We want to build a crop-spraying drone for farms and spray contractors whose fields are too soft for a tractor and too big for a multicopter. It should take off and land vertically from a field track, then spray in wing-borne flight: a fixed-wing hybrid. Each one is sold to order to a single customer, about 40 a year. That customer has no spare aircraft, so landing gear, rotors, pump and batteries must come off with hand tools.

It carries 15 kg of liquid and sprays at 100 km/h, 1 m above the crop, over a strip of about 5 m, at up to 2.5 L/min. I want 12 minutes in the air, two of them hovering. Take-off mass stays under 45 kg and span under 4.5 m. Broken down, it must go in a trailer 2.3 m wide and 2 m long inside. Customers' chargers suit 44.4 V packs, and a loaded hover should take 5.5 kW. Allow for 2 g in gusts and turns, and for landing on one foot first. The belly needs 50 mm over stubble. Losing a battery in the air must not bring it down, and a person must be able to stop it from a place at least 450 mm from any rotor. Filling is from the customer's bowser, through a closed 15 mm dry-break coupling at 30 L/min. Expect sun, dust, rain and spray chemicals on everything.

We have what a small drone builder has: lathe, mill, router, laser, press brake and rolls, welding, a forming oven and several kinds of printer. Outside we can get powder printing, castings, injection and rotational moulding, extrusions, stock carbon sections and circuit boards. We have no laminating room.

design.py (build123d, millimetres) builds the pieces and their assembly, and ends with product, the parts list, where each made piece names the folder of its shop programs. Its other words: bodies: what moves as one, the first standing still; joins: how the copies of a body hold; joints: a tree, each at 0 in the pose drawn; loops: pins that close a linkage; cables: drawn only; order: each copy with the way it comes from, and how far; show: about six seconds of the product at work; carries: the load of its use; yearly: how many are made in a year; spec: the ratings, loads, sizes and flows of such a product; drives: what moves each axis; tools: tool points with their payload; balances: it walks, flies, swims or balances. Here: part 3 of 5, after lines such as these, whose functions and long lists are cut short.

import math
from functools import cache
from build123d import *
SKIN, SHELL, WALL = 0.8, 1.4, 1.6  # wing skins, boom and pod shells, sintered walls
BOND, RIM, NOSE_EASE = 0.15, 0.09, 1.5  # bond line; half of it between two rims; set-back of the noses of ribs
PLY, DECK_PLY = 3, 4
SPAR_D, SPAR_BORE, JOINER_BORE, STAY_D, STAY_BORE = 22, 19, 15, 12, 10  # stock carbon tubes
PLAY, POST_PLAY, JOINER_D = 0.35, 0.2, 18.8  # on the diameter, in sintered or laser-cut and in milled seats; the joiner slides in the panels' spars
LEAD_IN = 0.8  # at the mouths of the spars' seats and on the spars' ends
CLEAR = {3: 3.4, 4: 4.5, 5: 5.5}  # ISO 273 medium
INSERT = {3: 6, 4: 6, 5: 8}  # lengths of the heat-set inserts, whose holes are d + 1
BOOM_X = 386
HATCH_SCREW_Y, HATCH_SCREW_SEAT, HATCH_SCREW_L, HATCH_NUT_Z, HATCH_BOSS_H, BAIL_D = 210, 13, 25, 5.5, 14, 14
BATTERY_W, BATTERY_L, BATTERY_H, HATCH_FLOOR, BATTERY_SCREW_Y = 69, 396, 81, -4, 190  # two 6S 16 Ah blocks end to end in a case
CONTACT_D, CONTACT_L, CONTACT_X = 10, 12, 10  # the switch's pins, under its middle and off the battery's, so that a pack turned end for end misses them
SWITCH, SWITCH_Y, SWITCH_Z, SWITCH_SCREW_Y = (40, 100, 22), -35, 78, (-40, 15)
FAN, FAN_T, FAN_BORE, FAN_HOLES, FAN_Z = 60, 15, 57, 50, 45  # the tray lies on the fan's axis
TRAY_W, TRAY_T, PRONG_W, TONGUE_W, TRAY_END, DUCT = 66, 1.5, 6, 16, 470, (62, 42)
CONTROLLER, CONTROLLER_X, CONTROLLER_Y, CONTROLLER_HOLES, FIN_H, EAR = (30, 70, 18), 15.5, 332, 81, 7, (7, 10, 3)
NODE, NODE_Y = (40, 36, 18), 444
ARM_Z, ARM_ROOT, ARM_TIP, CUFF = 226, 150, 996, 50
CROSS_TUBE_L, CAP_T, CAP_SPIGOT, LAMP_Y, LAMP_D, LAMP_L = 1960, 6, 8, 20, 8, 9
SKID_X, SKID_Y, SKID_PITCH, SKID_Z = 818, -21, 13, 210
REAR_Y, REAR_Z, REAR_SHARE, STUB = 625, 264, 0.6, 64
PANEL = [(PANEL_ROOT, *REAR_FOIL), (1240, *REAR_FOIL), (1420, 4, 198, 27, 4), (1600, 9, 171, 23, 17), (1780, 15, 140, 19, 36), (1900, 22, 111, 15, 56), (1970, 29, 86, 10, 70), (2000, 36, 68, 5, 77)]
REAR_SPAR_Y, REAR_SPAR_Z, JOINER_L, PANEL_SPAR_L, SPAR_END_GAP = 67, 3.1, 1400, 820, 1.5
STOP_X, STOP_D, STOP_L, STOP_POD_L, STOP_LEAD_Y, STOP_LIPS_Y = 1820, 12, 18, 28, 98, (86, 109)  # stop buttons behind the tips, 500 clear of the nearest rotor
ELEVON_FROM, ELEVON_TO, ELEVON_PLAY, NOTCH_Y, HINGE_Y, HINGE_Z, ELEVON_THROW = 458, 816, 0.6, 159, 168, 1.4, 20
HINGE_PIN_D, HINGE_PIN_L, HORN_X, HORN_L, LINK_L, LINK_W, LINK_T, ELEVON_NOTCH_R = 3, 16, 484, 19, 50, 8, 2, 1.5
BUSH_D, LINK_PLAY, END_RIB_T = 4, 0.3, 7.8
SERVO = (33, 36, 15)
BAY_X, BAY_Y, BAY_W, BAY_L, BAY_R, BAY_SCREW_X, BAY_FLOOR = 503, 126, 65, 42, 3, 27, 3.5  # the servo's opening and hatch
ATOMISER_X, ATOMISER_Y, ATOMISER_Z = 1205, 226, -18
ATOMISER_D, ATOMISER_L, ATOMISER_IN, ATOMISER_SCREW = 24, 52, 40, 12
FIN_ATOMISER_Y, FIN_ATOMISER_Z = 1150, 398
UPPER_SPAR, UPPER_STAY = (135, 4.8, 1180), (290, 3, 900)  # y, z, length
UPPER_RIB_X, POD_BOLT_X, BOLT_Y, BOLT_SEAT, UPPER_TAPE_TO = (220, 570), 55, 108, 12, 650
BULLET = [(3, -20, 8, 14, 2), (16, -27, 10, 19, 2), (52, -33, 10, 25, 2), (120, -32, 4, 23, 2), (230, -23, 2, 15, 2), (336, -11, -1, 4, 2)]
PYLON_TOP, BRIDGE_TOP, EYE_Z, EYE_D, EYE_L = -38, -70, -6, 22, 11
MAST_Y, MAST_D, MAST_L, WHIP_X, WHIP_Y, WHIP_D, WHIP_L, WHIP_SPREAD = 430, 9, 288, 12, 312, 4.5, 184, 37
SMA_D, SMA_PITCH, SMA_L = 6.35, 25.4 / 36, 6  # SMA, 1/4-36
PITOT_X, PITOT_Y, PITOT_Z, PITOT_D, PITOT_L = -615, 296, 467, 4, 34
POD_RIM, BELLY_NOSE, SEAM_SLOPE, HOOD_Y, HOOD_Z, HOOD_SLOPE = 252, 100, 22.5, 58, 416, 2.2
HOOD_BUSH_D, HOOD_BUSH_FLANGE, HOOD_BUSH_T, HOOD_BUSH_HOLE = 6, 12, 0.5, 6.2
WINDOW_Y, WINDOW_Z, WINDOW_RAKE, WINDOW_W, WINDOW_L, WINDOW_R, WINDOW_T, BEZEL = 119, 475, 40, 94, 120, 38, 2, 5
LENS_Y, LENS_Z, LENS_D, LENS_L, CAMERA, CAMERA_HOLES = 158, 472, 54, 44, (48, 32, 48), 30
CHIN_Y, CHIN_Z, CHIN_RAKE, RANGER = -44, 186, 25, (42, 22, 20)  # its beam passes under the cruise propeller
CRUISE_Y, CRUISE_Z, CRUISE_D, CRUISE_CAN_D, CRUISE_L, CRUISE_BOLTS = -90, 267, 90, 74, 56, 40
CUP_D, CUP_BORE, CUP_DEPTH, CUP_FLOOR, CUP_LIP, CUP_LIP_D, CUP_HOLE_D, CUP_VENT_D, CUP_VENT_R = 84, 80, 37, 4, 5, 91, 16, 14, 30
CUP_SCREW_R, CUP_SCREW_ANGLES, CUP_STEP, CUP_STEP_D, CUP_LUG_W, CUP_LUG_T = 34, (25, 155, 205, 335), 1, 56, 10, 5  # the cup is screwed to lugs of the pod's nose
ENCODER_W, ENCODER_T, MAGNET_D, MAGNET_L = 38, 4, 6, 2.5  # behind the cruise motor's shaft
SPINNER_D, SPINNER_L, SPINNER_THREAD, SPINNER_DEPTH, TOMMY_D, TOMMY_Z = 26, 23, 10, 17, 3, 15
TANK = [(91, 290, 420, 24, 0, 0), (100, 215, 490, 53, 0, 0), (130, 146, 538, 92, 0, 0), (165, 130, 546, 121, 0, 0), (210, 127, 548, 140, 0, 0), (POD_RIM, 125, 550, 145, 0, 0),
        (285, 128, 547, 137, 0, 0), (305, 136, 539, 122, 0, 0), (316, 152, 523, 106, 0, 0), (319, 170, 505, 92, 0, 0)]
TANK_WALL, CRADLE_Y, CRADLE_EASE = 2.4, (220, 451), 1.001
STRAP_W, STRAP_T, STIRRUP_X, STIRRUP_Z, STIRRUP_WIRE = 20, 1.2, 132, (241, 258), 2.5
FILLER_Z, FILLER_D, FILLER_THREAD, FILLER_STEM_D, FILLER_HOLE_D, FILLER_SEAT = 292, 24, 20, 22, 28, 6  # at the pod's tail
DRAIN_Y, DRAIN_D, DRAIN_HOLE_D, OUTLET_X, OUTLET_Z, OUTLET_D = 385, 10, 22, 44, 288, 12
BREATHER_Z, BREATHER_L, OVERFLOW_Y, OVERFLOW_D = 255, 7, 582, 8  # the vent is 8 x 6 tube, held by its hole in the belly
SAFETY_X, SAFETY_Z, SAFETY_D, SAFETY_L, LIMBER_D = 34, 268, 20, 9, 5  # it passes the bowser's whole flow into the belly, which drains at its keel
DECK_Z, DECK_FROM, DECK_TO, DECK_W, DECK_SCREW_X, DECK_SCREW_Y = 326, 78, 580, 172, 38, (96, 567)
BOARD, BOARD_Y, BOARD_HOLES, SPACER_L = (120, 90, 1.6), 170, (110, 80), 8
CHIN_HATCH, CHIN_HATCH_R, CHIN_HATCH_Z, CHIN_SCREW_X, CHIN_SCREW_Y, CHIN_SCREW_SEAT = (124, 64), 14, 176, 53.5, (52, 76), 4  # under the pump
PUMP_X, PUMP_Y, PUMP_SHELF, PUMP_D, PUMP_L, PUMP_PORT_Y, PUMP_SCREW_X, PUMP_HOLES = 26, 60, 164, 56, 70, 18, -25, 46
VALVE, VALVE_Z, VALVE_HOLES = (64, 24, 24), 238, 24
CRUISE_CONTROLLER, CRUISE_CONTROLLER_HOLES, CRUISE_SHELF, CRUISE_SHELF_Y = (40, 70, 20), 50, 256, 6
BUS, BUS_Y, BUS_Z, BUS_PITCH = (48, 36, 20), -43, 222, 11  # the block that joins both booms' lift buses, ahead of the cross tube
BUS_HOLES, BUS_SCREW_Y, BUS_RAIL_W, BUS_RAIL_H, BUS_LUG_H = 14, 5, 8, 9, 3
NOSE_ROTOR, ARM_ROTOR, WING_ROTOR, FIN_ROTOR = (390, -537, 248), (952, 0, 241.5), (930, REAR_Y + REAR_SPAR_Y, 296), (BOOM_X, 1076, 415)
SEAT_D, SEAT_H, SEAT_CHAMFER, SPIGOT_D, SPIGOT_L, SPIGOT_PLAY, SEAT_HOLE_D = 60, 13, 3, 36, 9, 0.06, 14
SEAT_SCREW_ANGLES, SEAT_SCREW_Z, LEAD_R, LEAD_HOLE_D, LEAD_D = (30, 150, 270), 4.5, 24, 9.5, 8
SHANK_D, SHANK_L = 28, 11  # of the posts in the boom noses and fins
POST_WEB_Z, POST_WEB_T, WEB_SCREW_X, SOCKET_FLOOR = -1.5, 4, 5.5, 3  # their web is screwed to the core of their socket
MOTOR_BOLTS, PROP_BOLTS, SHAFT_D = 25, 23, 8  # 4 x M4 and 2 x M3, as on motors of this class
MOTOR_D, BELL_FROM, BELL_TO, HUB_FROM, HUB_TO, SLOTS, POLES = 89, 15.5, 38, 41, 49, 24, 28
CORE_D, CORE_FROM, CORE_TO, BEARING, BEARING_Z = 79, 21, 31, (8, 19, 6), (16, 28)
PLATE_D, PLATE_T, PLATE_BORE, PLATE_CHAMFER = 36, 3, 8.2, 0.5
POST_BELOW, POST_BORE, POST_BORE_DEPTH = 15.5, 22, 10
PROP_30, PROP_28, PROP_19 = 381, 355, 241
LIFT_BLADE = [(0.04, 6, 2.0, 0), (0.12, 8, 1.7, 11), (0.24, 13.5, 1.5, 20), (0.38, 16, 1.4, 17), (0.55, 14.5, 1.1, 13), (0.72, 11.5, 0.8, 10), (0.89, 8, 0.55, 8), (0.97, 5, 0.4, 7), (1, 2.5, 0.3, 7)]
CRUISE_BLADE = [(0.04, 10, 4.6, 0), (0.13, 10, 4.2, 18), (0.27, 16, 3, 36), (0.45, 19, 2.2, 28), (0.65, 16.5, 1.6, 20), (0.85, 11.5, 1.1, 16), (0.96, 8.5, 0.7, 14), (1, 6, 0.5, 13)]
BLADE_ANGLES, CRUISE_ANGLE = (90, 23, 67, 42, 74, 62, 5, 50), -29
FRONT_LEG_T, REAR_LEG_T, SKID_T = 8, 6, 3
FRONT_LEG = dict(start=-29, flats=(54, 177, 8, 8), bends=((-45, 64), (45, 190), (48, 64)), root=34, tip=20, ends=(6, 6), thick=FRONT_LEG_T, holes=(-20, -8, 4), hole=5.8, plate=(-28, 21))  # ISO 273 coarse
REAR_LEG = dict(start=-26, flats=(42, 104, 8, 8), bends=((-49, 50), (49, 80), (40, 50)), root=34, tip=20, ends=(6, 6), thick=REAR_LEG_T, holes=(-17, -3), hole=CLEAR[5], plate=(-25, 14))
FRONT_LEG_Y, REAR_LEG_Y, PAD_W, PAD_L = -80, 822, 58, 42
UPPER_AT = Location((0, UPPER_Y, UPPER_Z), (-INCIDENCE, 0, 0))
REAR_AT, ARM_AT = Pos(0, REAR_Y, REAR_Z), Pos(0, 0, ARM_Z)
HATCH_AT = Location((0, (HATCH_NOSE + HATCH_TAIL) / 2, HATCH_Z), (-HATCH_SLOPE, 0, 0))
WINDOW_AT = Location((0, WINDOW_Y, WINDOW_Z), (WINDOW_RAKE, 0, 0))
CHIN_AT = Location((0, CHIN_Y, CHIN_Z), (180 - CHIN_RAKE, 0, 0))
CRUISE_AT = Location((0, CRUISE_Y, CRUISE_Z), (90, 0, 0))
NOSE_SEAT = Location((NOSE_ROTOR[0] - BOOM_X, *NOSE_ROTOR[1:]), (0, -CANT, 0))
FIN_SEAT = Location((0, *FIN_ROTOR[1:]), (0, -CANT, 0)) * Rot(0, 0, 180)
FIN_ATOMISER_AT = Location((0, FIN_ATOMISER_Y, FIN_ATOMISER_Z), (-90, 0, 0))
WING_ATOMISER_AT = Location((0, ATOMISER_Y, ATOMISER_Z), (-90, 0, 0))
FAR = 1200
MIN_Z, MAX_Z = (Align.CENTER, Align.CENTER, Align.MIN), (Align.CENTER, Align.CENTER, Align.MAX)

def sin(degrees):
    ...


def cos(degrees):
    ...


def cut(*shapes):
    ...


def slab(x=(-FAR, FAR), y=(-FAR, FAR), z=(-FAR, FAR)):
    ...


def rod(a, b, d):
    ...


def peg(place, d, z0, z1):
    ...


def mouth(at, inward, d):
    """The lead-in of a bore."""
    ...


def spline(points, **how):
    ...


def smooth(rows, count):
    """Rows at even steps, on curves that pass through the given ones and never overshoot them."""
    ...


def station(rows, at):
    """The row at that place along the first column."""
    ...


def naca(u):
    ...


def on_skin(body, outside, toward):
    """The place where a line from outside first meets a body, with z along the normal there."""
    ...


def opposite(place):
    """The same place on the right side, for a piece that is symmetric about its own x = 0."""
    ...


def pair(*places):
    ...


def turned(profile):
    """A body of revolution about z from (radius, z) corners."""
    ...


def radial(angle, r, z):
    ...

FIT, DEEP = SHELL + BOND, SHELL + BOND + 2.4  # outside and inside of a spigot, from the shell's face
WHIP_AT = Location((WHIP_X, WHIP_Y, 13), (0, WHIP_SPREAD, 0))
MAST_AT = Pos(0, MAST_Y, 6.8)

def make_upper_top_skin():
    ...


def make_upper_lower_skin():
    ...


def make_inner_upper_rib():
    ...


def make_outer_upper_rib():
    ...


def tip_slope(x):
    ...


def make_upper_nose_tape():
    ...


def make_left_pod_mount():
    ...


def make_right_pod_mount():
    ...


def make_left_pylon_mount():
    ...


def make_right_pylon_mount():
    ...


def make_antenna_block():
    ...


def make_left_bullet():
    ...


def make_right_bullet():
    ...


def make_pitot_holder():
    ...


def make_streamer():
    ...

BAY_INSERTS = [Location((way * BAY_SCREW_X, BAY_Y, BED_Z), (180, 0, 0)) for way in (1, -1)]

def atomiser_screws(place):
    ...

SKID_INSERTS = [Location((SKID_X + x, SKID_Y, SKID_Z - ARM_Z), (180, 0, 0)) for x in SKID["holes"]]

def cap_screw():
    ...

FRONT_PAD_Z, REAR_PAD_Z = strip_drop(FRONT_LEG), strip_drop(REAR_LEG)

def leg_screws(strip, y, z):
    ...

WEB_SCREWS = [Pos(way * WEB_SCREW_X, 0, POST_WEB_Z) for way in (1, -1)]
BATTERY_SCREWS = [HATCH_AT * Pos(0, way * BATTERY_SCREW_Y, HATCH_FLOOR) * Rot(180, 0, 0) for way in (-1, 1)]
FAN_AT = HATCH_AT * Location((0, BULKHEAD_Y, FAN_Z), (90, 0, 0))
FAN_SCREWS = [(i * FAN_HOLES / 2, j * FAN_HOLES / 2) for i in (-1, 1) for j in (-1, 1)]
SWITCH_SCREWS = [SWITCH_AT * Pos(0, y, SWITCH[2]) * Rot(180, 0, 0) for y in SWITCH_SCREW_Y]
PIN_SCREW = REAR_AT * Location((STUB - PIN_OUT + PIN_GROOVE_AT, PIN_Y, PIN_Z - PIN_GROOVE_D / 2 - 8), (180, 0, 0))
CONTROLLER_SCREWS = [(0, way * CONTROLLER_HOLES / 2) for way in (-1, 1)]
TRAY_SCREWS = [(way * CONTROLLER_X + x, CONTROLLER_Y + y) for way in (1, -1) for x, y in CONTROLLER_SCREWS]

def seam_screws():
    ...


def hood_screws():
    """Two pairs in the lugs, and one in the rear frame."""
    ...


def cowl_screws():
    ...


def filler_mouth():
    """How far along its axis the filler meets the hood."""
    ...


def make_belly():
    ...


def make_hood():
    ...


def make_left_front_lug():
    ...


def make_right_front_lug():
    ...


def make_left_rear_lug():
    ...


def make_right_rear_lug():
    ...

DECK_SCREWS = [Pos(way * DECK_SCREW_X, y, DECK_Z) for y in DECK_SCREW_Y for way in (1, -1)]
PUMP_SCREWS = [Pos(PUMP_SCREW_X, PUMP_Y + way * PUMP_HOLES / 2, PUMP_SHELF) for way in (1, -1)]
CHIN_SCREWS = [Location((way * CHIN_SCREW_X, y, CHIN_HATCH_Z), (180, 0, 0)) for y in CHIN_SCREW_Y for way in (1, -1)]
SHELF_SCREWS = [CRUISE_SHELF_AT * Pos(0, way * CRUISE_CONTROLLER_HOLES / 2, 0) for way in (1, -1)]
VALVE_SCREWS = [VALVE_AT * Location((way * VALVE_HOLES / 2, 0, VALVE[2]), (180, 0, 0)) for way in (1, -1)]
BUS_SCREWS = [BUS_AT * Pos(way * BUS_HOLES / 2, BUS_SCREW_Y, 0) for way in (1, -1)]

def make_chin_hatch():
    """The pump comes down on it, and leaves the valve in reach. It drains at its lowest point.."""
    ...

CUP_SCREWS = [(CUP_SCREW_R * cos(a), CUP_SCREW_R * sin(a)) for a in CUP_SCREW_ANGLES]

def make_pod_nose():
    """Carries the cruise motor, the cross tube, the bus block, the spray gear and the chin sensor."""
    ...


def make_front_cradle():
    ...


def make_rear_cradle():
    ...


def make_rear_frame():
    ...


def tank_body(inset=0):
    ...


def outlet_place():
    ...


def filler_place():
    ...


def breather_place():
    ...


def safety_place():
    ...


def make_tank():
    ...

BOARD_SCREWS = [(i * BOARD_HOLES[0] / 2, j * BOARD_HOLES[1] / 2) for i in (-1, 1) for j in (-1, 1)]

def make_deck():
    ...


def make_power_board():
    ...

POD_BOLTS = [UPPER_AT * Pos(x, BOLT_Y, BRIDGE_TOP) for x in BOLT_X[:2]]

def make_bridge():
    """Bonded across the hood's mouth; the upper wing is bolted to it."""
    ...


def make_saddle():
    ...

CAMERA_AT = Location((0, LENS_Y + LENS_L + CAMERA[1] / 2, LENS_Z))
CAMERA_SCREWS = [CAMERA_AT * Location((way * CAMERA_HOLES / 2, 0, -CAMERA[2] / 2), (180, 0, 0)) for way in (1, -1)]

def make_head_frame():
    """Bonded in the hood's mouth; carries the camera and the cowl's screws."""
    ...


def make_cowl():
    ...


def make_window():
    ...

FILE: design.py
# ---------------------------------------------------------------- turned pieces
MOTOR_SCREWS = [(MOTOR_BOLTS / 2 * cos(a), MOTOR_BOLTS / 2 * sin(a)) for a in range(45, 360, 90)]
PROP_SCREWS = [(way * PROP_BOLTS / 2, 0) for way in (-1, 1)]
CRUISE_SCREWS = [(CRUISE_BOLTS / 2 * cos(a), CRUISE_BOLTS / 2 * sin(a)) for a in range(45, 360, 90)]
CUP_VENTS = [(CUP_VENT_R * cos(a), CUP_VENT_R * sin(a)) for a in range(0, 360, 90)]
EDGE, CSK_D = 0.5, 9


def make_motor_seat():
    with BuildPart() as seat:
        Cylinder(SEAT_D / 2, SEAT_H, align=MIN_Z)
        chamfer(seat.edges().sort_by(Axis.Z)[-1], SEAT_CHAMFER)
        Cylinder(SPIGOT_D / 2, SPIGOT_L, align=MIN_Z, mode=Mode.SUBTRACT)
        chamfer(seat.edges().filter_by(GeomType.CIRCLE).group_by(Axis.Z)[0], EDGE)
        Hole(SEAT_HOLE_D / 2)
        with Locations((0, LEAD_R)):
            Hole(LEAD_HOLE_D / 2)
        with Locations([Location((x, y, SPIGOT_L), (180, 0, 0)) for x, y in MOTOR_SCREWS]):
            CounterSinkHole(CLEAR[4] / 2, CSK_D / 2, SEAT_H, 90)
        cut(*(peg(radial(angle, 0, SEAT_SCREW_Z), CLEAR[3], SPIGOT_D / 2 - 2, SEAT_D) for angle in SEAT_SCREW_ANGLES))
    return seat.part


def post(rise):
    """Bonded on a spar, whose axis is x; the seat slips over its top. rise: from the spar to the seat's underside."""
    top = rise + SPIGOT_L
    with BuildPart() as piece:
        with Locations((0, 0, -POST_BELOW)):
            Cylinder((SPIGOT_D - SPIGOT_PLAY) / 2, POST_BELOW + top, align=MIN_Z)
        chamfer(piece.edges().filter_by(GeomType.CIRCLE), EDGE)
        with Locations((0, 0, top)):
            Hole(POST_BORE / 2, POST_BORE_DEPTH)
        cut(rod((-SPIGOT_D, 0, 0), (SPIGOT_D, 0, 0), SPAR_D + POST_PLAY))
        cut(*(peg(radial(angle, 0, rise + SEAT_SCREW_Z), 3, POST_BORE / 2 - 1, SPIGOT_D) for angle in SEAT_SCREW_ANGLES))
    return piece.part


def make_stub_post():
    """Bonded by its shank in a boom's nose or a fin, and screwed down through its web."""
    with BuildPart() as piece:
        Cylinder((SPIGOT_D - SPIGOT_PLAY) / 2, SPIGOT_L, align=MIN_Z)
        Cylinder(SHANK_D / 2, SHANK_L, align=MAX_Z)
        ends = piece.edges().filter_by(GeomType.CIRCLE).sort_by(Axis.Z)
        chamfer([ends[0], ends[-1]], EDGE)
        Hole(POST_BORE / 2)
        with Locations((0, 0, POST_WEB_Z)):
            Cylinder(POST_BORE / 2, POST_WEB_T, align=MIN_Z)
        with Locations(WEB_SCREWS):
            Hole(CLEAR[4] / 2)
        cut(*(peg(radial(angle, 0, SEAT_SCREW_Z), 3, POST_BORE / 2 - 1, SPIGOT_D) for angle in SEAT_SCREW_ANGLES))
    return piece.part


ARM_RISE, WING_RISE = ARM_ROTOR[2] - ARM_Z, WING_ROTOR[2] - REAR_Z - REAR_SPAR_Z


def make_arm_post():
    return post(ARM_RISE)


def make_wing_post():
    return post(WING_RISE)


def make_propeller_plate():
    with BuildPart() as plate:
        Cylinder(PLATE_D / 2, PLATE_T, align=MIN_Z)
        chamfer(plate.edges().sort_by(Axis.Z)[-1], PLATE_CHAMFER)
        Hole(PLATE_BORE / 2)
        with Locations(PROP_SCREWS):
            Hole(CLEAR[3] / 2)
    return plate.part


def make_cruise_mount():
    with BuildPart() as mount:
        with BuildSketch(Plane.XZ):
            Polygon((CUP_HOLE_D / 2, -CUP_FLOOR), (CUP_D / 2 - EDGE, -CUP_FLOOR), (CUP_D / 2, EDGE - CUP_FLOOR), (CUP_D / 2, CUP_DEPTH - CUP_LIP), (CUP_LIP_D / 2, CUP_DEPTH - CUP_LIP),
                    (CUP_LIP_D / 2, CUP_DEPTH - EDGE), (CUP_LIP_D / 2 - EDGE, CUP_DEPTH), (CUP_BORE / 2, CUP_DEPTH), (CUP_BORE / 2, CUP_STEP), (CUP_STEP_D / 2, CUP_STEP),
                    (CUP_STEP_D / 2, 0), (CUP_HOLE_D / 2, 0), align=None)
        revolve(axis=Axis.Z)
        with Locations(CRUISE_SCREWS):
            Hole(CLEAR[4] / 2)
        with Locations(CUP_VENTS):
            Hole(CUP_VENT_D / 2)
        with Locations(CUP_SCREWS):
            Hole(3 / 2)
    return mount.part


def make_spinner():
    with BuildPart() as spinner:
        r = SPINNER_D / 2
        with BuildSketch(Plane.XZ):
            with BuildLine():
                Polyline((0, SPINNER_L), (0, 0), (r, 0), (r, SPINNER_L - r))
                RadiusArc((r, SPINNER_L - r), (0, SPINNER_L), -r)
            make_face()
        revolve(axis=Axis.Z)
        cut(rod((0, 0, 0), (0, 0, SPINNER_DEPTH - 4), SPINNER_THREAD), rod((0, 0, 0), (0, 0, SPINNER_DEPTH), SPINNER_THREAD - 1.5))
        cut(rod((-r, 0, TOMMY_Z), (r, 0, TOMMY_Z), TOMMY_D))
    return spinner.part


# ---------------------------------------------------------------- bought parts
def screw(d, length, head="button"):
    with BuildPart() as piece:
        tip = [(0, -length), (d * 0.4, -length), (d / 2, d * 0.1 - length)]
        crown = {"button": [(d / 2, 0), (0.95 * d, 0), (0.95 * d, 0.1 * d), (0.75 * d, 0.38 * d), (0.42 * d, 0.55 * d), (0, 0.55 * d)],
                 "cap": [(d / 2, 0), (0.75 * d + 0.5, 0), (0.75 * d + 0.5, d), (0, d)],
                 "countersunk": [(d / 2, -0.62 * d), (1.12 * d, 0), (0, 0)],
                 "set": [(d / 2, 0), (0, 0)]}[head]
        add(turned(tip + crown))
        with BuildSketch(Plane.XY.offset(crown[-1][1])):
            RegularPolygon(0.31 * d, 6, major_radius=False)
        extrude(amount=-0.4 * d, mode=Mode.SUBTRACT)
    return piece.part


def make_hatch_screw():
    """Its bail lies folded round its head."""
    with BuildPart() as piece:
        add(turned([(0, -HATCH_SCREW_L), (2, -HATCH_SCREW_L), (2.5, 0.5 - HATCH_SCREW_L), (2.5, 0), (BAIL_D / 2, 0), (BAIL_D / 2, 2), (4.5, 2), (4.5, 5), (0, 5)]))
        with Locations((0, 0, 3.5)):
            Torus(BAIL_D / 2 - 1, 1, major_angle=180)
        add(rod((1 - BAIL_D / 2, 0, 3.5), (BAIL_D / 2 - 1, 0, 3.5), 1.6))
    return piece.part


def tube(d, bore, length, lead_in=0):
    with BuildPart() as piece:
        Cylinder(d / 2, length, align=MIN_Z)
        if lead_in:
            chamfer(piece.edges().filter_by(GeomType.CIRCLE), lead_in)
        Hole(bore / 2)
    return piece.part


def insert(size):
    with BuildPart() as piece:
        Cylinder((size + 1) / 2, INSERT[size], align=MAX_Z)
        Hole(size / 2)
    return piece.part


def nut(size, flats, high):
    with BuildPart() as piece:
        with BuildSketch():
            RegularPolygon(flats / 2, 6, major_radius=False)
        extrude(amount=high)
        Hole(size / 2)
    return piece.part


def make_lock_nut():
    with BuildPart() as piece:
        add(nut(3, 5.5, 2.4))
        with Locations((0, 0, 2.4)):
            Cone(2.6, 2.2, 1.6, align=MIN_Z)
        Hole(1.5)
    return piece.part


def make_hood_bush():
    """Bonded in the hood; its screw clamps it to the insert, and not the shell."""
    r, flange, foot = HOOD_BUSH_D / 2, HOOD_BUSH_FLANGE / 2, -FIT - 0.1
    with BuildPart() as bush:
        add(turned([(2.1, foot), (r, foot), (r, BOND), (flange, BOND), (flange, BOND + HOOD_BUSH_T), (2.1, BOND + HOOD_BUSH_T)]))
    return bush.part


@cache
def make_dome_nut():
    with BuildPart() as piece:
        add(nut(SHAFT_D, 13, 6.4))
        with Locations((0, 0, 6.4)):
            Cylinder(6.15, 3.45, align=MIN_Z)
        with Locations((0, 0, 9.85)):
            Sphere(6.15, arc_size1=0, align=MIN_Z)
        cut(rod((0, 0, 0), (0, 0, 9.6), SHAFT_D))
    return piece.part


def make_hinge_pin():
    with BuildPart() as pin:
        Cylinder(HINGE_PIN_D / 2, HINGE_PIN_L, align=MIN_Z)
        chamfer(pin.edges().filter_by(GeomType.CIRCLE), 0.3)
    return pin.part


TOOTH_ROOT, TOOTH_W, MOTOR_THREAD = 24, 3, 7.5


def make_lift_stator():
    _, outside, width = BEARING
    with BuildPart() as stator:
        add(turned([(7, SEAT_H), (27, SEAT_H), (27, BELL_FROM - 0.5), (17, BELL_FROM + 1), (17, BEARING_Z[1] + width), (outside / 2, BEARING_Z[1] + width), (outside / 2, BEARING_Z[1]),
                    (8, BEARING_Z[1]), (8, BEARING_Z[0] + width), (outside / 2, BEARING_Z[0] + width), (outside / 2, BEARING_Z[0]), (7, BEARING_Z[0])]))
        with BuildSketch(Plane.XY.offset(CORE_FROM)):
            Circle(TOOTH_ROOT)
            with PolarLocations(CORE_D / 4, SLOTS):
                Rectangle(CORE_D / 2, TOOTH_W)
            Circle(16, mode=Mode.SUBTRACT)
        extrude(amount=CORE_TO - CORE_FROM)
        cut(*(rod((x, y, SEAT_H), (x, y, SEAT_H + MOTOR_THREAD), 4) for x, y in MOTOR_SCREWS))
    return stator.part


def make_lift_winding():
    with BuildPart() as winding:
        with BuildSketch(Plane.XY.offset(CORE_FROM - 3)):
            with PolarLocations(TOOTH_ROOT + 7.5, SLOTS):
                Trapezoid(8.6, 12, 84, rotation=90)
        extrude(amount=CORE_TO - CORE_FROM + 6)
        add(turned([(TOOTH_ROOT, CORE_FROM - 2.5), (TOOTH_ROOT + 3, CORE_FROM - 2.5), (TOOTH_ROOT + 3, CORE_FROM - 1), (TOOTH_ROOT, CORE_FROM - 1)]))
        with BuildSketch(Plane.XY.offset(CORE_FROM)):
            with PolarLocations(TOOTH_ROOT + 8, SLOTS):
                Rectangle(16, TOOTH_W)
        extrude(amount=CORE_TO - CORE_FROM, mode=Mode.SUBTRACT)
    return winding.part


def make_lift_bearing():
    bore, outside, width = BEARING
    face = [(bore / 2, 0), (bore / 2 + 1.7, 0), (bore / 2 + 1.7, 0.4), (outside / 2 - 1.5, 0.4), (outside / 2 - 1.5, 0), (outside / 2, 0)]
    with BuildPart() as bearing:
        add(turned(face + [(r, width - z) for r, z in face[::-1]]))
    return bearing.part


@cache
def make_lift_bell():
    r, shaft, top = MOTOR_D / 2, SHAFT_D / 2, HUB_TO + PLATE_T
    with BuildPart() as bell:
        add(turned([(0, SEAT_H + 1), (shaft, SEAT_H + 1), (shaft, BEARING_Z[0] - 0.9), (5.5, BEARING_Z[0] - 0.9), (5.5, BEARING_Z[0] - 0.1), (shaft - 0.02, BEARING_Z[0] - 0.1), (shaft - 0.02, 34.1),
                    (5.5, 34.1), (5.5, 34.6), (16, 34.6), (18, BELL_TO - 2), (r - 2, BELL_TO - 2.5), (r - 2, BELL_FROM), (r - 1, BELL_FROM), (r, BELL_FROM + 1), (r, BELL_TO - 2), (r - 3, BELL_TO),
                    (19, BELL_TO + 1), (17, HUB_FROM), (shaft, HUB_FROM), (shaft, top + 8.5), (0, top + 8.5)]))
        with BuildSketch(Plane.XY.offset(CORE_FROM - 0.5)):
            with PolarLocations(CORE_D / 2 + 1.9, POLES):
                Rectangle(2.8, 7.4)
        extrude(amount=CORE_TO - CORE_FROM + 1)
        with BuildSketch(Plane.XY.offset(BELL_TO - 4)):
            with PolarLocations(30, 6):
                SlotOverall(23, 15, rotation=90)
        extrude(amount=8, mode=Mode.SUBTRACT)
        cut(*(rod((x, y, 34), (x, y, HUB_FROM), 3) for x, y in PROP_SCREWS))
    return bell.part


def blade(rows, radius, hand, z):
    """Along +x; hand 1 lifts when it turns anticlockwise, seen from above."""
    wires = []
    for r, chord, thick, pitch in smooth([(100 * share, *rest) for share, *rest in rows], 12):
        r, chord, thick = (v * radius / 100 for v in (r, chord, thick))
        sides = [[(0, hand * chord * (0.4 - s * s), thick * share * naca(s * s) + math.copysign(0.25, share) * s * s) for s in (k / 6 for k in range(7))] for share in (0.7, -0.3)]
        wires.append(Location((r, 0, z + 0.02 * r), (hand * pitch, 0, 0)) * Wire([spline(sides[0]), Edge.make_line(sides[0][-1], sides[1][-1]), spline(sides[1][::-1])]))
    return Solid.make_loft(wires)


def lift_propeller(radius, hand):
    with BuildPart() as propeller:
        one = blade(LIFT_BLADE, radius, hand, HUB_FROM + 3.2) - rod((0, 0, 0), (0, 0, 2 * HUB_TO), PLATE_D + 5)
        add(rod((0, 0, HUB_FROM), (0, 0, HUB_TO), PLATE_D + 8))
        add([one.rotate(Axis.Z, angle) for angle in (0, 120, 240)])
        Hole((SHAFT_D + 0.1) / 2)
        with Locations(PROP_SCREWS):
            Hole(3.2 / 2)
    return propeller.part


def make_cruise_stator():
    with BuildPart() as stator:
        add(turned([(5, 0), (27, 0), (27, 7), (12, 8), (12, 44), (5, 44)]))
        with BuildSketch(Plane.XY.offset(13)):
            Circle(17)
            with PolarLocations(23, 12):
                Trapezoid(12, 15, 78, rotation=90)
            Circle(11, mode=Mode.SUBTRACT)
        extrude(amount=30)
        cut(*(rod((x, y, 0), (x, y, 9), 4) for x, y in CRUISE_SCREWS))
    return stator.part


CRUISE_HUB, DRIVE_PINS = 14, [(0, -11), (0, 11)]


def make_cruise_bell():
    r, can = CRUISE_D / 2, CRUISE_CAN_D / 2
    with BuildPart() as bell:
        add(turned([(0, -2), (7, -2), (7, -0.2), (4.98, -0.2), (4.98, 44.2), (8, 44.2), (8, 48), (can - 5, 48), (can - 5, 9), (can, 9), (can, CUP_DEPTH + 3), (r, CUP_DEPTH + 3), (r, CRUISE_L - 4),
                    (r - 3, CRUISE_L - 1.5), (17, CRUISE_L), (5, CRUISE_L), (5, CRUISE_L + CRUISE_HUB + 10), (0, CRUISE_L + CRUISE_HUB + 10)]))
        add([rod((x, y, CRUISE_L), (x, y, CRUISE_L + 5), 3) for x, y in DRIVE_PINS])
    return bell.part


def make_cruise_propeller():
    with BuildPart() as propeller:
        one = blade(CRUISE_BLADE, PROP_19, 1, CRUISE_L + 6)
        add([one, one.rotate(Axis.Z, 180), rod((0, 0, CRUISE_L), (0, 0, CRUISE_L + CRUISE_HUB), 34)])
        cut(rod((0, 0, 0), (0, 0, CRUISE_L), CRUISE_D + 4), rod((0, 0, CRUISE_L + CRUISE_HUB), (0, 0, 99), SPINNER_D + 2))
        Hole((SPINNER_THREAD + 0.1) / 2)
        cut(*(rod((x, y, CRUISE_L), (x, y, CRUISE_L + 6), 3.1) for x, y in DRIVE_PINS))
    return propeller.part


def make_encoder():
    """Stands on the back of the cruise mount, under the motor's screws."""
    with BuildPart() as encoder:
        Box(ENCODER_W, ENCODER_W, ENCODER_T, align=MIN_Z)
        fillet(encoder.edges().filter_by(Axis.Z), 4)
        Box(16, 16, 2 * ENCODER_T, align=MIN_Z)
        with Locations(CRUISE_SCREWS):
            Hole(CLEAR[4] / 2)
        cut(rod((0, 0, 0), (0, 0, 1.5), MAGNET_D + 4), slab((-3.5, 3.5), (-3, 3), (2 * ENCODER_T - SOCKET, FAR)))
    return encoder.part


def make_shaft_magnet():
    with BuildPart() as magnet:
        Cylinder(MAGNET_D / 2, MAGNET_L, align=MAX_Z)
    return magnet.part


SOCKET, SOCKET_PITCH = 3.5, 12


def module(size, holes=(), fins=0, ends=0, sides=0):
    """A boxed unit on z = 0, with holes for M3 screws, cooling grooves on top and sockets in its ends and sides."""
    w, l, h = size
    with BuildPart() as box:
        Box(w, l, h, align=MIN_Z)
        fillet(box.edges().filter_by(Axis.Z), 2)
        for x, y in holes:
            cut(rod((x, y, 0), (x, y, h), CLEAR[3]))
        if fins:
            with Locations((0, 0, h)), GridLocations((w - 4) / fins, 1, fins, 1):
                Box(1.8, l * 0.5, 2.5, align=MAX_Z, mode=Mode.SUBTRACT)
        for grid in ((SOCKET_PITCH, l, ends, 2), (w, SOCKET_PITCH, 2, sides)):
            if all(grid):
                with Locations((0, 0, h / 2)), GridLocations(*grid):
                    Box(2 * SOCKET, 2 * SOCKET, 6, mode=Mode.SUBTRACT)
    return box.part


POWER_SOCKET, CONTROLLER_SOCKET_X, CONTROLLER_SOCKET_Z = LEAD_D + 1, 8, 5.5
# Each end of the switch has four power sockets and one for signals: x, z, width
SWITCH_SOCKETS = [*((x, 6, POWER_SOCKET) for x in (-15, -5, 5, 15)), (0, 16.5, 7)]


def make_controller():
    w, l, h = CONTROLLER
    with BuildPart() as controller:
        Box(w, l, h, align=MIN_Z)
        Box(EAR[0], l + 2 * EAR[1], EAR[2], align=MIN_Z)
        with Locations(CONTROLLER_SCREWS):
            Hole(CLEAR[3] / 2)
        with Locations((0, 0, h)), GridLocations(4, 1, 7, 1):
            Box(2.4, l, FIN_H, align=MAX_Z, mode=Mode.SUBTRACT)
        with Locations((0, 0, CONTROLLER_SOCKET_Z)), GridLocations(2 * CONTROLLER_SOCKET_X, l, 2, 2):
            Box(POWER_SOCKET, 2 * SOCKET, POWER_SOCKET, mode=Mode.SUBTRACT)
    return controller.part


def make_power_switch():
    w, l, h = SWITCH
    with BuildPart() as switch:
        Box(w, l, h, align=MIN_Z)
        for y in SWITCH_SCREW_Y:
            cut(rod((0, y, 0), (0, y, h), CLEAR[3]), rod((0, y, 0), (0, y, 3), 6.5))
        for x, z, size in SWITCH_SOCKETS:
            with Locations((x, -l / 2, z), (x, l / 2, z)):
                Box(size, 2 * SOCKET, size, mode=Mode.SUBTRACT)
    return switch.part


def make_switch_pin():
    with BuildPart() as pin:
        add(turned([(0, -CONTACT_L), (CONTACT_D / 2 - 2, -CONTACT_L), (CONTACT_D / 2, 3 - CONTACT_L), (CONTACT_D / 2, 0), (0, 0)]))
    return pin.part


def make_bus_block():
    """A plus and a minus bar run from end to end. Each end takes a boom's two ties and one of the cruise controller's leads.."""
    w, l, h = BUS
    with BuildPart() as block:
        Box(w, l, h, align=MIN_Z)
        fillet(block.edges().filter_by(Axis.Z), 1)
        with Locations((0, BUS_SCREW_Y)), GridLocations(BUS_HOLES, 1, 2, 1):
            Hole(CLEAR[3] / 2)
        with Locations((0, 0, h / 2)), GridLocations(w, BUS_PITCH, 2, 3):
            Box(2 * SOCKET, POWER_SOCKET, POWER_SOCKET, mode=Mode.SUBTRACT)
    return block.part


def make_fan():
    with BuildPart() as fan:
        Box(FAN, FAN, FAN_T, align=MIN_Z)
        fillet(fan.edges().filter_by(Axis.Z), 4)
        Hole(FAN_BORE / 2)
        Cylinder(14, FAN_T - 1, align=MIN_Z)
        with PolarLocations(FAN_BORE / 4 + 0.5, 4, 45):
            Box(FAN_BORE / 2, 3, 2, align=MIN_Z)
        with Locations(FAN_SCREWS):
            Hole(CLEAR[3] / 2)
    return fan.part


def make_battery():
    with BuildPart() as battery:
        Box(BATTERY_W, BATTERY_L, BATTERY_H, align=MIN_Z)
        fillet(battery.edges().filter_by(Axis.Y), 6)
        for x in (CONTACT_X, -CONTACT_X):
            cut(rod((x, SWITCH_Y, BATTERY_H - CONTACT_L), (x, SWITCH_Y, BATTERY_H), CONTACT_D), mouth((x, SWITCH_Y, BATTERY_H), (0, 0, -1), CONTACT_D))
        cut(*(rod((0, y, 0), (0, y, 8), 4) for y in (-BATTERY_SCREW_Y, BATTERY_SCREW_Y)))
    return battery.part


def make_servo_case():
    with BuildPart() as case:
        add(slab((6, 6 + SERVO[0]), (-10, SERVO[1] - 10), (-SERVO[2] / 2, SERVO[2] / 2)))
        cut(rod((6, 0, 0), (12, 0, 0), 6.04))
    return case.part


def make_servo_arm():
    with BuildPart() as arm:
        with BuildSketch(Plane.YZ):
            with Locations((0, -HORN_L / 2)):
                SlotCenterToCenter(HORN_L, 8, rotation=90)
        extrude(amount=4)
        add(rod((0, 0, 0), (11.9, 0, 0), 6))
        cut(rod((0, 0, -HORN_L), (4, 0, -HORN_L), 3))
    return arm.part


def make_atomiser_body():
    with BuildPart() as body:
        add(turned([(0, -ATOMISER_IN), (ATOMISER_D / 2, -ATOMISER_IN), (ATOMISER_D / 2, 0), (ATOMISER_D / 2 + 2, 0), (ATOMISER_D / 2 + 2, 6), (7, ATOMISER_L - ATOMISER_IN),
                    (1.52, ATOMISER_L - ATOMISER_IN), (1.52, -10), (0, -10)]))
        add(turned([(16.5, 26), (18.5, 26), (18.5, 29), (16.5, 29)]))  # the induction ring
        add([rod((12 * cos(a), 12 * sin(a), 4), (17.5 * cos(a), 17.5 * sin(a), 27), 1.6) for a in (90, 210, 330)])
        cut(*(peg(place, 4, -10, 0) for place in atomiser_screws(Location())))
    return body.part


def make_atomiser_cup():
    z = ATOMISER_L - ATOMISER_IN + 0.5
    with BuildPart() as cup:
        add(turned([(0, -9.9), (1.5, -9.9), (1.5, z), (6, z), (14, z + 10), (14, z + 12), (12.8, z + 12), (5, z + 3), (0, z + 3)]))
        with Locations((0, 0, z + 12)), PolarLocations(13.4, 12):
            Box(3, 1.6, 2, mode=Mode.SUBTRACT)
    return cup.part


PUMP_AT = Location((PUMP_X, PUMP_Y, PUMP_SHELF + PUMP_D / 2 + 2), (0, 90, 0))
PUMP_PORT_Z = PUMP_SHELF + PUMP_D + 8


def make_pump_body():
    with BuildPart() as pump:
        add(slab((PUMP_SCREW_X - 6, PUMP_X - 10), (PUMP_Y - PUMP_D / 2, PUMP_Y + PUMP_D / 2), (PUMP_SHELF, PUMP_SHELF + 3)))
        add([peg(PUMP_AT, PUMP_D, -13, 13), peg(PUMP_AT, 36, -PUMP_L, 0), slab((-30, -20), (PUMP_Y - 10, PUMP_Y + 10), (PUMP_SHELF, PUMP_SHELF + 16))])
        add([rod((PUMP_X, PUMP_Y + y, PUMP_SHELF + 30), (PUMP_X, PUMP_Y + y, PUMP_PORT_Z), 9) for y in (-PUMP_PORT_Y, PUMP_PORT_Y)])
        cut(peg(PUMP_AT, PUMP_D - 16, -8, 14), peg(PUMP_AT, 6.04, -20, 0), *(peg(place, CLEAR[4], 0, 4) for place in PUMP_SCREWS))
    return pump.part


def make_pump_rotor():
    with BuildPart() as rotor:
        add([rod((0, 0, -19.9), (0, 0, 12), 6), rod((0, 0, 9), (0, 0, 12), 32)])
        with Locations((0, 0, 1)), PolarLocations(13, 3):
            Cylinder(6, 16)
    return rotor.part


def make_camera():
    front = -CAMERA[1] / 2 - LENS_L
    with BuildPart() as camera:
        Box(*CAMERA)
        add(Location((0, front, 0), (-90, 0, 0)) * turned([(0, 1), (10, 2), (20, 6), (LENS_D / 2 - 4, 4), (LENS_D / 2 - 3, 0), (LENS_D / 2, 0), (LENS_D / 2, 16), (21, 20), (21, LENS_L), (0, LENS_L)]))
        cut(*(peg(CAMERA_AT.inverse() * place, 3, -6, 0) for place in CAMERA_SCREWS))
    return camera.part


def make_side_camera():
    with BuildPart() as camera:
        with BuildSketch(Plane.XZ):
            with BuildLine():
                Polyline((0, 7), (0, -EYE_L), (EYE_D / 2, -EYE_L), (EYE_D / 2, 0), (EYE_D / 2 + 1.5, 0))
                RadiusArc((EYE_D / 2 + 1.5, 0), (0, 7), -15)
            make_face()
        revolve(axis=Axis.Z)
    return camera.part


def make_range_finder():
    with BuildPart() as sensor:
        Box(*RANGER, align=MAX_Z)
        with GridLocations(20, 1, 2, 1):
            Hole(7.5, 4)
    return sensor.part


def antenna(d, length):
    with BuildPart() as piece:
        add(turned([(0, SMA_L), (SMA_D / 2, SMA_L), (SMA_D / 2, 0), (4.25, 0), (4.25, 12), (d / 2, 14), (d / 2, length - 1), (d / 2 - 1, length), (0, length)]))
    return piece.part


def make_antenna_socket():
    with BuildPart() as jack:
        Cylinder(SMA_D / 2, 2 * SMA_L)
        chamfer(jack.edges().filter_by(GeomType.CIRCLE), 0.4)
    return jack.part


def make_pitot_tube():
    with BuildPart() as probe:
        add(tube(PITOT_D, 1.2, PITOT_L))
        cut(*(peg(radial(angle, PITOT_D / 2, PITOT_L - 4 * PITOT_D - 1), 0.6, -0.6, 1) for angle in range(0, 360, 90)))  # static ports
    return probe.part


def make_filler_socket():
    r, bore = FILLER_D / 2, FILLER_THREAD / 2
    with BuildPart() as fitting:
        add(turned([(bore, -7), (r, -7), (r, 0.2), (r + 3, 0.2), (r + 3, FILLER_SEAT), (bore, FILLER_SEAT)]))
    return fitting.part


def make_filler():
    """Screwed in from outside, with its strainer in the tank. The bowser's hose locks in its groove and opens its poppet; it is drawn shut."""
    r, stem, end = FILLER_THREAD / 2, FILLER_STEM_D / 2, filler_mouth() + 26
    with BuildPart() as filler:
        add(turned([(0, -45), (r - 1.5, -45), (r - 1.5, -7), (r, -6), (r, FILLER_SEAT), (stem, FILLER_SEAT), (stem, end - 12), (stem - 1.5, end - 11), (stem - 1.5, end - 8), (stem, end - 7), (stem, end - 1),
                    (stem - 1, end), (r - 2, end), (r - 2, end - 2), (0, end - 2), (0, end - 6), (r - 2.5, end - 6), (r - 2.5, -43), (0, -43)]))
        cut(*(peg(radial(angle, 0, z), 9, 4, r) for angle in range(0, 360, 90) for z in (-18, -33)))
    return filler.part


def make_tank_strap():
    """Over the tank at the front cradle, with a cam buckle, and a wire stirrup through each horn."""
    y, (low, high), edges = CRADLE_Y[0] + DECK_PLY / 2, STIRRUP_Z, []
    for side in (-STRAP_W / 2, STRAP_W / 2):
        rays = [Vector(sin(turn), 0, cos(turn)) for turn in (0.01, 10, 19, 27, 34, 40, 45, 49, 53, 57, 61, 64, 67, 70)]
        hits = [Plane(on_skin(tank_body(), Vector(0, y + side, POD_RIM) + ray * 400, -ray)) for ray in rays]
        faces = []
        for depth in (RIM, RIM + STRAP_T):
            half = [hit.origin + Vector(hit.z_dir.X, 0, hit.z_dir.Z).normalized() * depth for hit in hits]
            arch, foot = [(-p.X, side, p.Z) for p in half[:0:-1]] + [(p.X, side, p.Z) for p in half], STIRRUP_X + depth - STRAP_T / 2
            faces.append(((-foot, side, high), arch, (foot, side, high)))
        edges.append(Wire([*(edge for a, arch, b in faces for edge in (Edge.make_line(a, arch[0]), spline(arch), Edge.make_line(arch[-1], b))),
                           *(Edge.make_line(faces[0][k], faces[1][k]) for k in (0, 2))]))
    half = STRAP_W / 2 + STIRRUP_WIRE
    with BuildPart() as strap:
        add(Solid.make_loft(edges, ruled=True))
        for x in (STIRRUP_X, -STIRRUP_X):
            add([*(rod((x, -half - 1, z), (x, half + 1, z), STIRRUP_WIRE) for z in STIRRUP_Z), *(rod((x, side, low), (x, side, high), STIRRUP_WIRE - 0.2) for side in (-half, half))])
        add(Location((STIRRUP_X - 4.5, 0, high + 11), (0, -24, 0)) * slab((-1.5, 4.5), (-STRAP_W / 2 - 1, STRAP_W / 2 + 1), (-7, 7)))
    return strap.part


def tank_fitting(d, length, bore, shut=False):
    """Spin-welded to the tank by its flange. A valve is drawn shut."""
    with BuildPart() as fitting:
        add(turned([(bore / 2, -7), (d / 2, -7), (d / 2, 0.2), (d / 2 + 2.5, 0.2), (d / 2 + 2.5, length - 2), (d / 2 + 1, length), (bore / 2, length)]))
        if shut:
            add(rod((0, 0, length - 7), (0, 0, length - 1), bore + 1))
    return fitting.part


def make_pitot_cover():
    with BuildPart() as cover:
        Cylinder(4, 20, align=MIN_Z)
        fillet(cover.edges().sort_by(Axis.Z)[-1], 2)
        add(slab((-5, 5), (-13, -2), (12, 14)))
        cut(rod((0, 0, 0), (0, 0, 16), PITOT_D - 0.6))
    return cover.part


def make_stop_button():
    with BuildPart() as button:
        add(turned([(0, -STOP_L), (STOP_D / 2, -STOP_L), (STOP_D / 2, 0), (STOP_D / 2 + 2, 0), (STOP_D / 2 + 2, 3), (5, 3), (5, 5), (9, 5), (8, 9), (0, 10)]))
    return button.part


def make_lamp():
    with BuildPart() as lamp:
        Cylinder(LAMP_D / 2, LAMP_L, align=MIN_Z)
    return lamp.part


# ---------------------------------------------------------------- places; copy 1 of a pair is the left one
def across(x, y, z):
    """A place whose z points to the left."""
    return Location((x, y, z), (0, 90, 0))


def on_booms(*places):
    return pair(*(Pos(BOOM_X, 0, 0) * place for place in places))


def rib_at(frame, x):
    return frame * Plane.YZ.offset(x).location


def tip_ribs(x):
    return [rib_at(place, -PLY / 2) for place in pair(REAR_AT * Location((x, 0, station(PANEL, x)[4]), (0, -tip_slope(x), 0)))]


def down(places, by):
    return [place * Pos(0, 0, by) for place in places]


FLIP, HERE = Rot(180, 0, 0), Location()
LEFT, RIGHT = Pos(BOOM_X, 0, 0), Pos(-BOOM_X, 0, 0)
ROTOR_NAMES = [f"{side} {where}" for where in ("nose", "arm", "wing", "fin") for side in ("left", "right")]
ROTOR_HANDS = (1, -1, -1, 1, 1, -1, -1, 1)
SEATS = pair(LEFT * NOSE_SEAT, Pos(ARM_ROTOR), Pos(WING_ROTOR), LEFT * FIN_SEAT)
STUB_POSTS = [SEATS[k] for k in (0, 1, 6, 7)]
POST_SCREWS = [seat * place for place in WEB_SCREWS for seat in STUB_POSTS]

HUBS = [seat * Rot(0, 0, angle + 180 * ("fin" in name)) for seat, angle, name in zip(SEATS, BLADE_ANGLES, ROTOR_NAMES)]
PROPELLERS = [f"{'Small' if k in (0, 1, 6, 7) else 'Large'} {'anticlockwise' if hand > 0 else 'clockwise'} propeller" for k, hand in enumerate(ROTOR_HANDS)]
BELLS, DOME_NUTS = ([name if hand > 0 else f"Left-hand {name.lower()}" for hand in ROTOR_HANDS] for name in ("Lift bell", "Dome nut"))
CRUISE_HUB_AT = CRUISE_AT * Rot(0, 0, CRUISE_ANGLE)
ATOMISERS = pair(LEFT * FIN_ATOMISER_AT, Pos(ATOMISER_X, 0, 0) * REAR_AT * WING_ATOMISER_AT)
TRAY_AT = HATCH_AT * Pos(0, 0, FAN_Z)
# Arm and nose on top of the tray, wing and fin under it
CONTROLLERS = [TRAY_AT * Pos(way * CONTROLLER_X, CONTROLLER_Y, 0) * Rot(0, turn, 0) * Pos(0, 0, TRAY_T / 2) for way, turn in ((-1, 0), (1, 0), (-1, 180), (1, 180))]
NODE_AT = TRAY_AT * Pos(0, NODE_Y, TRAY_T / 2)
ENCODER_AT = CRUISE_AT * Pos(0, 0, -CUP_FLOOR) * FLIP
ANTENNAS = [UPPER_AT * place for place in (MAST_AT, *pair(WHIP_AT))]
HINGE_AT, SERVO_AT = REAR_AT * Pos(0, HINGE_Y, HINGE_Z), REAR_AT * Pos(HORN_X, HINGE_Y - LINK_L, HINGE_Z)
BAY_AT = REAR_AT * Pos(BAY_X, 0, 0)
SERVOS, SERVO_ARMS = [SERVO_AT, opposite(SERVO_AT) * Rot(0, 180, 0)], [SERVO_AT, opposite(SERVO_AT) * Rot(0, 0, 180)]
LINK_X, LINK_Z = HORN_X - LINK_T - LINK_PLAY / 2, REAR_Z + HINGE_Z - HORN_L
LINK_ENDS = [Location((LINK_X - LINK_PLAY / 2, REAR_Y + y, LINK_Z), (0, -90, 0)) for y in (HINGE_Y - LINK_L, HINGE_Y)]
FRONT_LEG_AT, REAR_LEG_AT, SKID_AT = Pos(BOOM_X, FRONT_LEG_Y, FRONT_PAD_Z), Pos(BOOM_X, REAR_LEG_Y, REAR_PAD_Z), Pos(SKID_X, SKID_Y, SKID_Z)
LEG_SCREWS = on_booms(*leg_screws(FRONT_LEG, FRONT_LEG_Y, FRONT_PAD_Z), *leg_screws(REAR_LEG, REAR_LEG_Y, REAR_PAD_Z))
PYLON_BOLTS = on_booms(UPPER_AT * Pos(0, BOLT_Y, PYLON_TOP - 3))
DECK_TOP = DECK_Z + DECK_PLY
BOARD_Z = DECK_TOP + SPACER_L
PITOT_AT = Location((PITOT_X, PITOT_Y + 9, PITOT_Z), (90, 0, 0))
COVER_AT = PITOT_AT * Pos(0, 0, PITOT_L - 16)
# Units that are taped down: size, place
AVIONICS = {"Vision computer": ((96, 56, 26), Pos(0, 268, DECK_TOP)), "Signal hub": ((64, 44, 16), Pos(0, 348, DECK_TOP)), "Flight controller": ((46, 72, 16), Pos(24, 426, DECK_TOP)),
            "Satellite receiver": ((40, 50, 16), Pos(-30, 512, DECK_TOP)), "Radio": ((46, 60, 16), Pos(24, 516, DECK_TOP)), "Air data sensor": ((24, 24, 16), Pos(-36, 400, DECK_TOP)),
            "Stop receiver": ((30, 40, 16), Pos(-22, 444, DECK_TOP)), "Backup supply": ((22, 44, 16), Pos(-66, 424, DECK_TOP)), "Compass": ((20, 20, 16), Pos(68, 444, DECK_TOP))}


def turned_round(place):
    """A left piece that points outward, turned to do so on the right."""
    return [place, opposite(place) * Rot(0, 0, 180)]


@cache
def fasteners():
    """Each kind: its standard name and its places."""
    inserts = lambda size, places: (f"INSERT M{size}x{INSERT[size]}", places)
    return {
        "Motor screw": ("ISO10642 M4x10", [seat * Pos(x, y, SPIGOT_L) * FLIP for seat in SEATS for x, y in MOTOR_SCREWS]),
        "Seat screw": ("ISO7380 M3x20", [seat * radial(angle, SEAT_D / 2, SEAT_SCREW_Z) for seat in SEATS for angle in SEAT_SCREW_ANGLES]),
        "Post insert": inserts(4, POST_SCREWS),
        "Post screw": ("ISO4762 M4x10", down(POST_SCREWS, POST_WEB_T)),
        "Propeller screw": ("ISO7380 M3x16", [hub * Pos(x, y, HUB_TO + PLATE_T) for hub in HUBS for x, y in PROP_SCREWS]),
        "Cruise screw": ("ISO7380 M4x14", [ENCODER_AT * Pos(x, y, ENCODER_T) for x, y in CRUISE_SCREWS]),
        "Cup screw": ("ISO7380 M3x10", [CRUISE_AT * Pos(x, y, -CUP_FLOOR - CUP_LUG_T) * FLIP for x, y in CUP_SCREWS]),
        "Tray screw": ("ISO7380 M3x14", on_booms(*(TRAY_AT * Pos(x, y, TRAY_T / 2 + EAR[2]) for x, y in TRAY_SCREWS))),
        "Fan insert": inserts(3, on_booms(*(FAN_AT * Pos(x, y, 0) for x, y in FAN_SCREWS))),
        "Fan screw": ("ISO7380 M3x20", on_booms(*(FAN_AT * Pos(x, y, FAN_T) for x, y in FAN_SCREWS))),
        "Switch insert": inserts(3, on_booms(*SWITCH_SCREWS)),
        "Switch screw": ("ISO7380 M3x25", down(on_booms(*SWITCH_SCREWS), SWITCH[2] - 3)),
        "Leg screw": ("ISO7380 M5x18", LEG_SCREWS),
        "Bay insert": inserts(3, pair(*(BAY_AT * place for place in BAY_INSERTS))),
        "Bay screw": ("ISO7380 M3x8", down(pair(*(BAY_AT * place for place in BAY_INSERTS)), BAY_FLOOR)),
        "Hood insert": inserts(4, down(hood_screws(), -FIT - 0.1)),
        "Hood screw": ("ISO7380 M4x8", down(hood_screws(), BOND + HOOD_BUSH_T)),
        "Skid insert": inserts(4, pair(*(ARM_AT * place for place in SKID_INSERTS))),
        "Skid screw": ("ISO7380 M4x8", down(pair(*(ARM_AT * place for place in SKID_INSERTS)), SKID_T)),
        "Cap insert": inserts(3, down(pair(ARM_AT * cap_screw()), -SKIN - 2 * BOND)),
        "Cap screw": ("ISO7380 M3x6", pair(ARM_AT * cap_screw())),
        "Battery screw": ("ISO7380 M4x12", down(on_booms(*BATTERY_SCREWS), 6)),
        "Atomiser screw": ("ISO7380 M4x8", [place for at in ATOMISERS for place in atomiser_screws(at)]),
        "Pin insert": inserts(4, down(on_booms(PIN_SCREW), -0.5)),
        "Pin screw": ("ISO4026 M4x8", on_booms(PIN_SCREW)),
        "Horn insert": inserts(3, pair(LINK_ENDS[1] * Pos(0, 0, -LINK_T - LINK_PLAY))),
        "Link screw": ("ISO7380 M3x6", pair(*LINK_ENDS)),
        "Wing insert": inserts(5, POD_BOLTS + PYLON_BOLTS),
        "Pod bolt": ("ISO4762 M5x90", down(POD_BOLTS, BOLT_SEAT - BRIDGE_TOP)),
        "Pylon bolt": ("ISO4762 M5x60", down(PYLON_BOLTS, BOLT_SEAT - PYLON_TOP + 3)),
        "Seam insert": inserts(3, down(seam_screws(), -FIT - 0.2)),
        "Seam screw": ("ISO7380 M3x8", seam_screws()),
        "Cowl insert": inserts(4, down(cowl_screws(), -WALL - 0.5)),
        "Cowl screw": ("ISO7380 M4x8", cowl_screws()),
        "Camera screw": ("ISO7380 M3x8", down(CAMERA_SCREWS, 4)),
        "Pod insert": inserts(4, DECK_SCREWS + PUMP_SCREWS + CHIN_SCREWS),
        "Shelf insert": inserts(3, SHELF_SCREWS + VALVE_SCREWS + BUS_SCREWS),
        "Shelf screw": ("ISO7380 M3x25", down(SHELF_SCREWS, CRUISE_CONTROLLER[2]) + down(BUS_SCREWS, BUS[2])),
        "Valve screw": ("ISO7380 M3x30", down(VALVE_SCREWS, VALVE[2])),
        "Chin screw": ("ISO7380 M4x10", down(CHIN_SCREWS, CHIN_SCREW_SEAT)),
        "Deck screw": ("ISO7380 M4x10", down(DECK_SCREWS, DECK_PLY)),
        "Pump screw": ("ISO7380 M4x8", down(PUMP_SCREWS, 3)),
        "Board screw": ("ISO7380 M3x16", [Pos(x, BOARD_Y + y, BOARD_Z + BOARD[2]) for x, y in BOARD_SCREWS]),
    }


@cache
def standard(name):
    kind, size = name.split(" M")
    d, length = map(int, size.split("x"))
    return insert(d) if kind == "INSERT" else screw(d, length, {"ISO7380": "button", "ISO4762": "cap", "ISO10642": "countersunk", "ISO4026": "set"}[kind])


def fitted(name):
    return copies(standard(fasteners()[name][0]), fasteners()[name][1])


def copies(piece, places):
    return [place * piece for place in places]


def unit(name, **how):
    size, place = AVIONICS[name]
    return place * module(size, **how)


def hubs_of(name):
    return [hub for hub, *kinds in zip(HUBS, PROPELLERS, BELLS, DOME_NUTS) if name in kinds]


if __name__ == "__main__":
    assembly = Compound(children=[
        UPPER_AT * make_upper_top_skin(),  # Upper top skin-1
        UPPER_AT * make_upper_lower_skin(),  # Upper lower skin-1
        UPPER_AT * make_upper_nose_tape(),  # Upper nose tape-1
        UPPER_AT * across(-UPPER_SPAR[2] / 2, *UPPER_SPAR[:2]) * tube(SPAR_D, SPAR_BORE, UPPER_SPAR[2], LEAD_IN),  # Upper spar-1
        UPPER_AT * across(-UPPER_STAY[2] / 2, *UPPER_STAY[:2]) * tube(STAY_D, STAY_BORE, UPPER_STAY[2], LEAD_IN / 2),  # Upper stay-1
        *copies(make_inner_upper_rib(), [rib_at(UPPER_AT, x) for x in (UPPER_RIB_X[0], -UPPER_RIB_X[0] - PLY)]),  # Inner upper rib
        *copies(make_outer_upper_rib(), [rib_at(UPPER_AT, x) for x in (UPPER_RIB_X[1], -UPPER_RIB_X[1] - PLY)]),  # Outer upper rib
        UPPER_AT * make_left_pod_mount(),  # Left pod mount-1
        UPPER_AT * make_right_pod_mount(),  # Right pod mount-1
        UPPER_AT * make_left_pylon_mount(),  # Left pylon mount-1
        UPPER_AT * make_right_pylon_mount(),  # Right pylon mount-1
        UPPER_AT * make_antenna_block(),  # Antenna block-1
        *copies(make_antenna_socket(), ANTENNAS),  # Antenna socket
        UPPER_AT * MAST_AT * antenna(MAST_D, MAST_L),  # Mast-1
        *copies(antenna(WHIP_D, WHIP_L), pair(UPPER_AT * WHIP_AT)),  # Whip
        LEFT * make_left_bullet(),  # Left bullet-1
        RIGHT * make_right_bullet(),  # Right bullet-1
        *copies(make_side_camera(), on_booms(UPPER_AT * Location((0, BULLET[0][0], EYE_Z), (90, 0, 0)))),  # Side camera
        HERE * make_saddle(),  # Saddle-1
        HERE * make_pitot_holder(),  # Pitot holder-1
        PITOT_AT * make_pitot_tube(),  # Pitot tube-1
        COVER_AT * make_pitot_cover(),  # Pitot cover-1
        COVER_AT * Pos(0, -5, 14) * make_streamer(),  # Red streamer-1
        *copies(make_streamer(), on_booms(Location((0, FIN_ATOMISER_Y - 6, FIN_ATOMISER_Z - 16), (90, 0, 0)))),  # Orange streamer
        HERE * make_pod_nose(),  # Pod nose-1
        HERE * make_chin_hatch(),  # Chin hatch-1
        HERE * make_belly(),  # Belly-1
        HERE * make_hood(),  # Hood-1
        *copies(make_hood_bush(), hood_screws()),  # Hood bush
        Plane.XZ.offset(-CRADLE_Y[0] - DECK_PLY).location * make_front_cradle(),  # Front cradle-1
        Plane.XZ.offset(-CRADLE_Y[1] - DECK_PLY).location * make_rear_cradle(),  # Rear cradle-1
        HERE * make_left_front_lug(),  # Left front lug-1
        HERE * make_right_front_lug(),  # Right front lug-1
        HERE * make_left_rear_lug(),  # Left rear lug-1
        HERE * make_right_rear_lug(),  # Right rear lug-1
        HERE * make_rear_frame(),  # Rear frame-1
        HERE * make_bridge(),  # Bridge-1
        HERE * make_head_frame(),  # Head frame-1
        HERE * make_cowl(),  # Cowl-1
        WINDOW_AT * Pos(0, 0, -WINDOW_T) * make_window(),  # Window-1
        CAMERA_AT * make_camera(),  # Camera-1
        CHIN_AT * make_range_finder(),  # Range finder-1
        HERE * make_tank(),  # Tank-1
        *copies(make_tank_strap(), [Location((0, y + DECK_PLY / 2, 0), (0, 0, turn)) for y, turn in zip(CRADLE_Y, (0, 180))]),  # Tank strap
        filler_place() * make_filler_socket(),  # Filler socket-1
        filler_place() * make_filler(),  # Filler-1
        filler_place() * Pos(0, 0, filler_mouth() - 8) * tube(FILLER_HOLE_D + 4, FILLER_STEM_D, 14),  # Filler seal-1
        breather_place() * tank_fitting(OUTLET_D, BREATHER_L, 6, shut=True),  # Breather-1
        safety_place() * tank_fitting(SAFETY_D, SAFETY_L, 15, shut=True),  # Safety valve-1
        outlet_place() * tank_fitting(OUTLET_D, 20, 6),  # Tank outlet-1
        Pos(0, DRAIN_Y, TANK[0][0]) * FLIP * tank_fitting(DRAIN_D, 11, 4, shut=True),  # Drain valve-1
        HERE * make_pump_body(),  # Pump body-1
        PUMP_AT * make_pump_rotor(),  # Pump rotor-1
        Pos(0, 0, DECK_Z) * make_deck(),  # Deck-1
        Pos(0, BOARD_Y, BOARD_Z) * make_power_board(),  # Power board-1
        *copies(tube(6, 3.2, SPACER_L), [Pos(x, BOARD_Y + y, DECK_TOP) for x, y in BOARD_SCREWS]),  # Board spacer
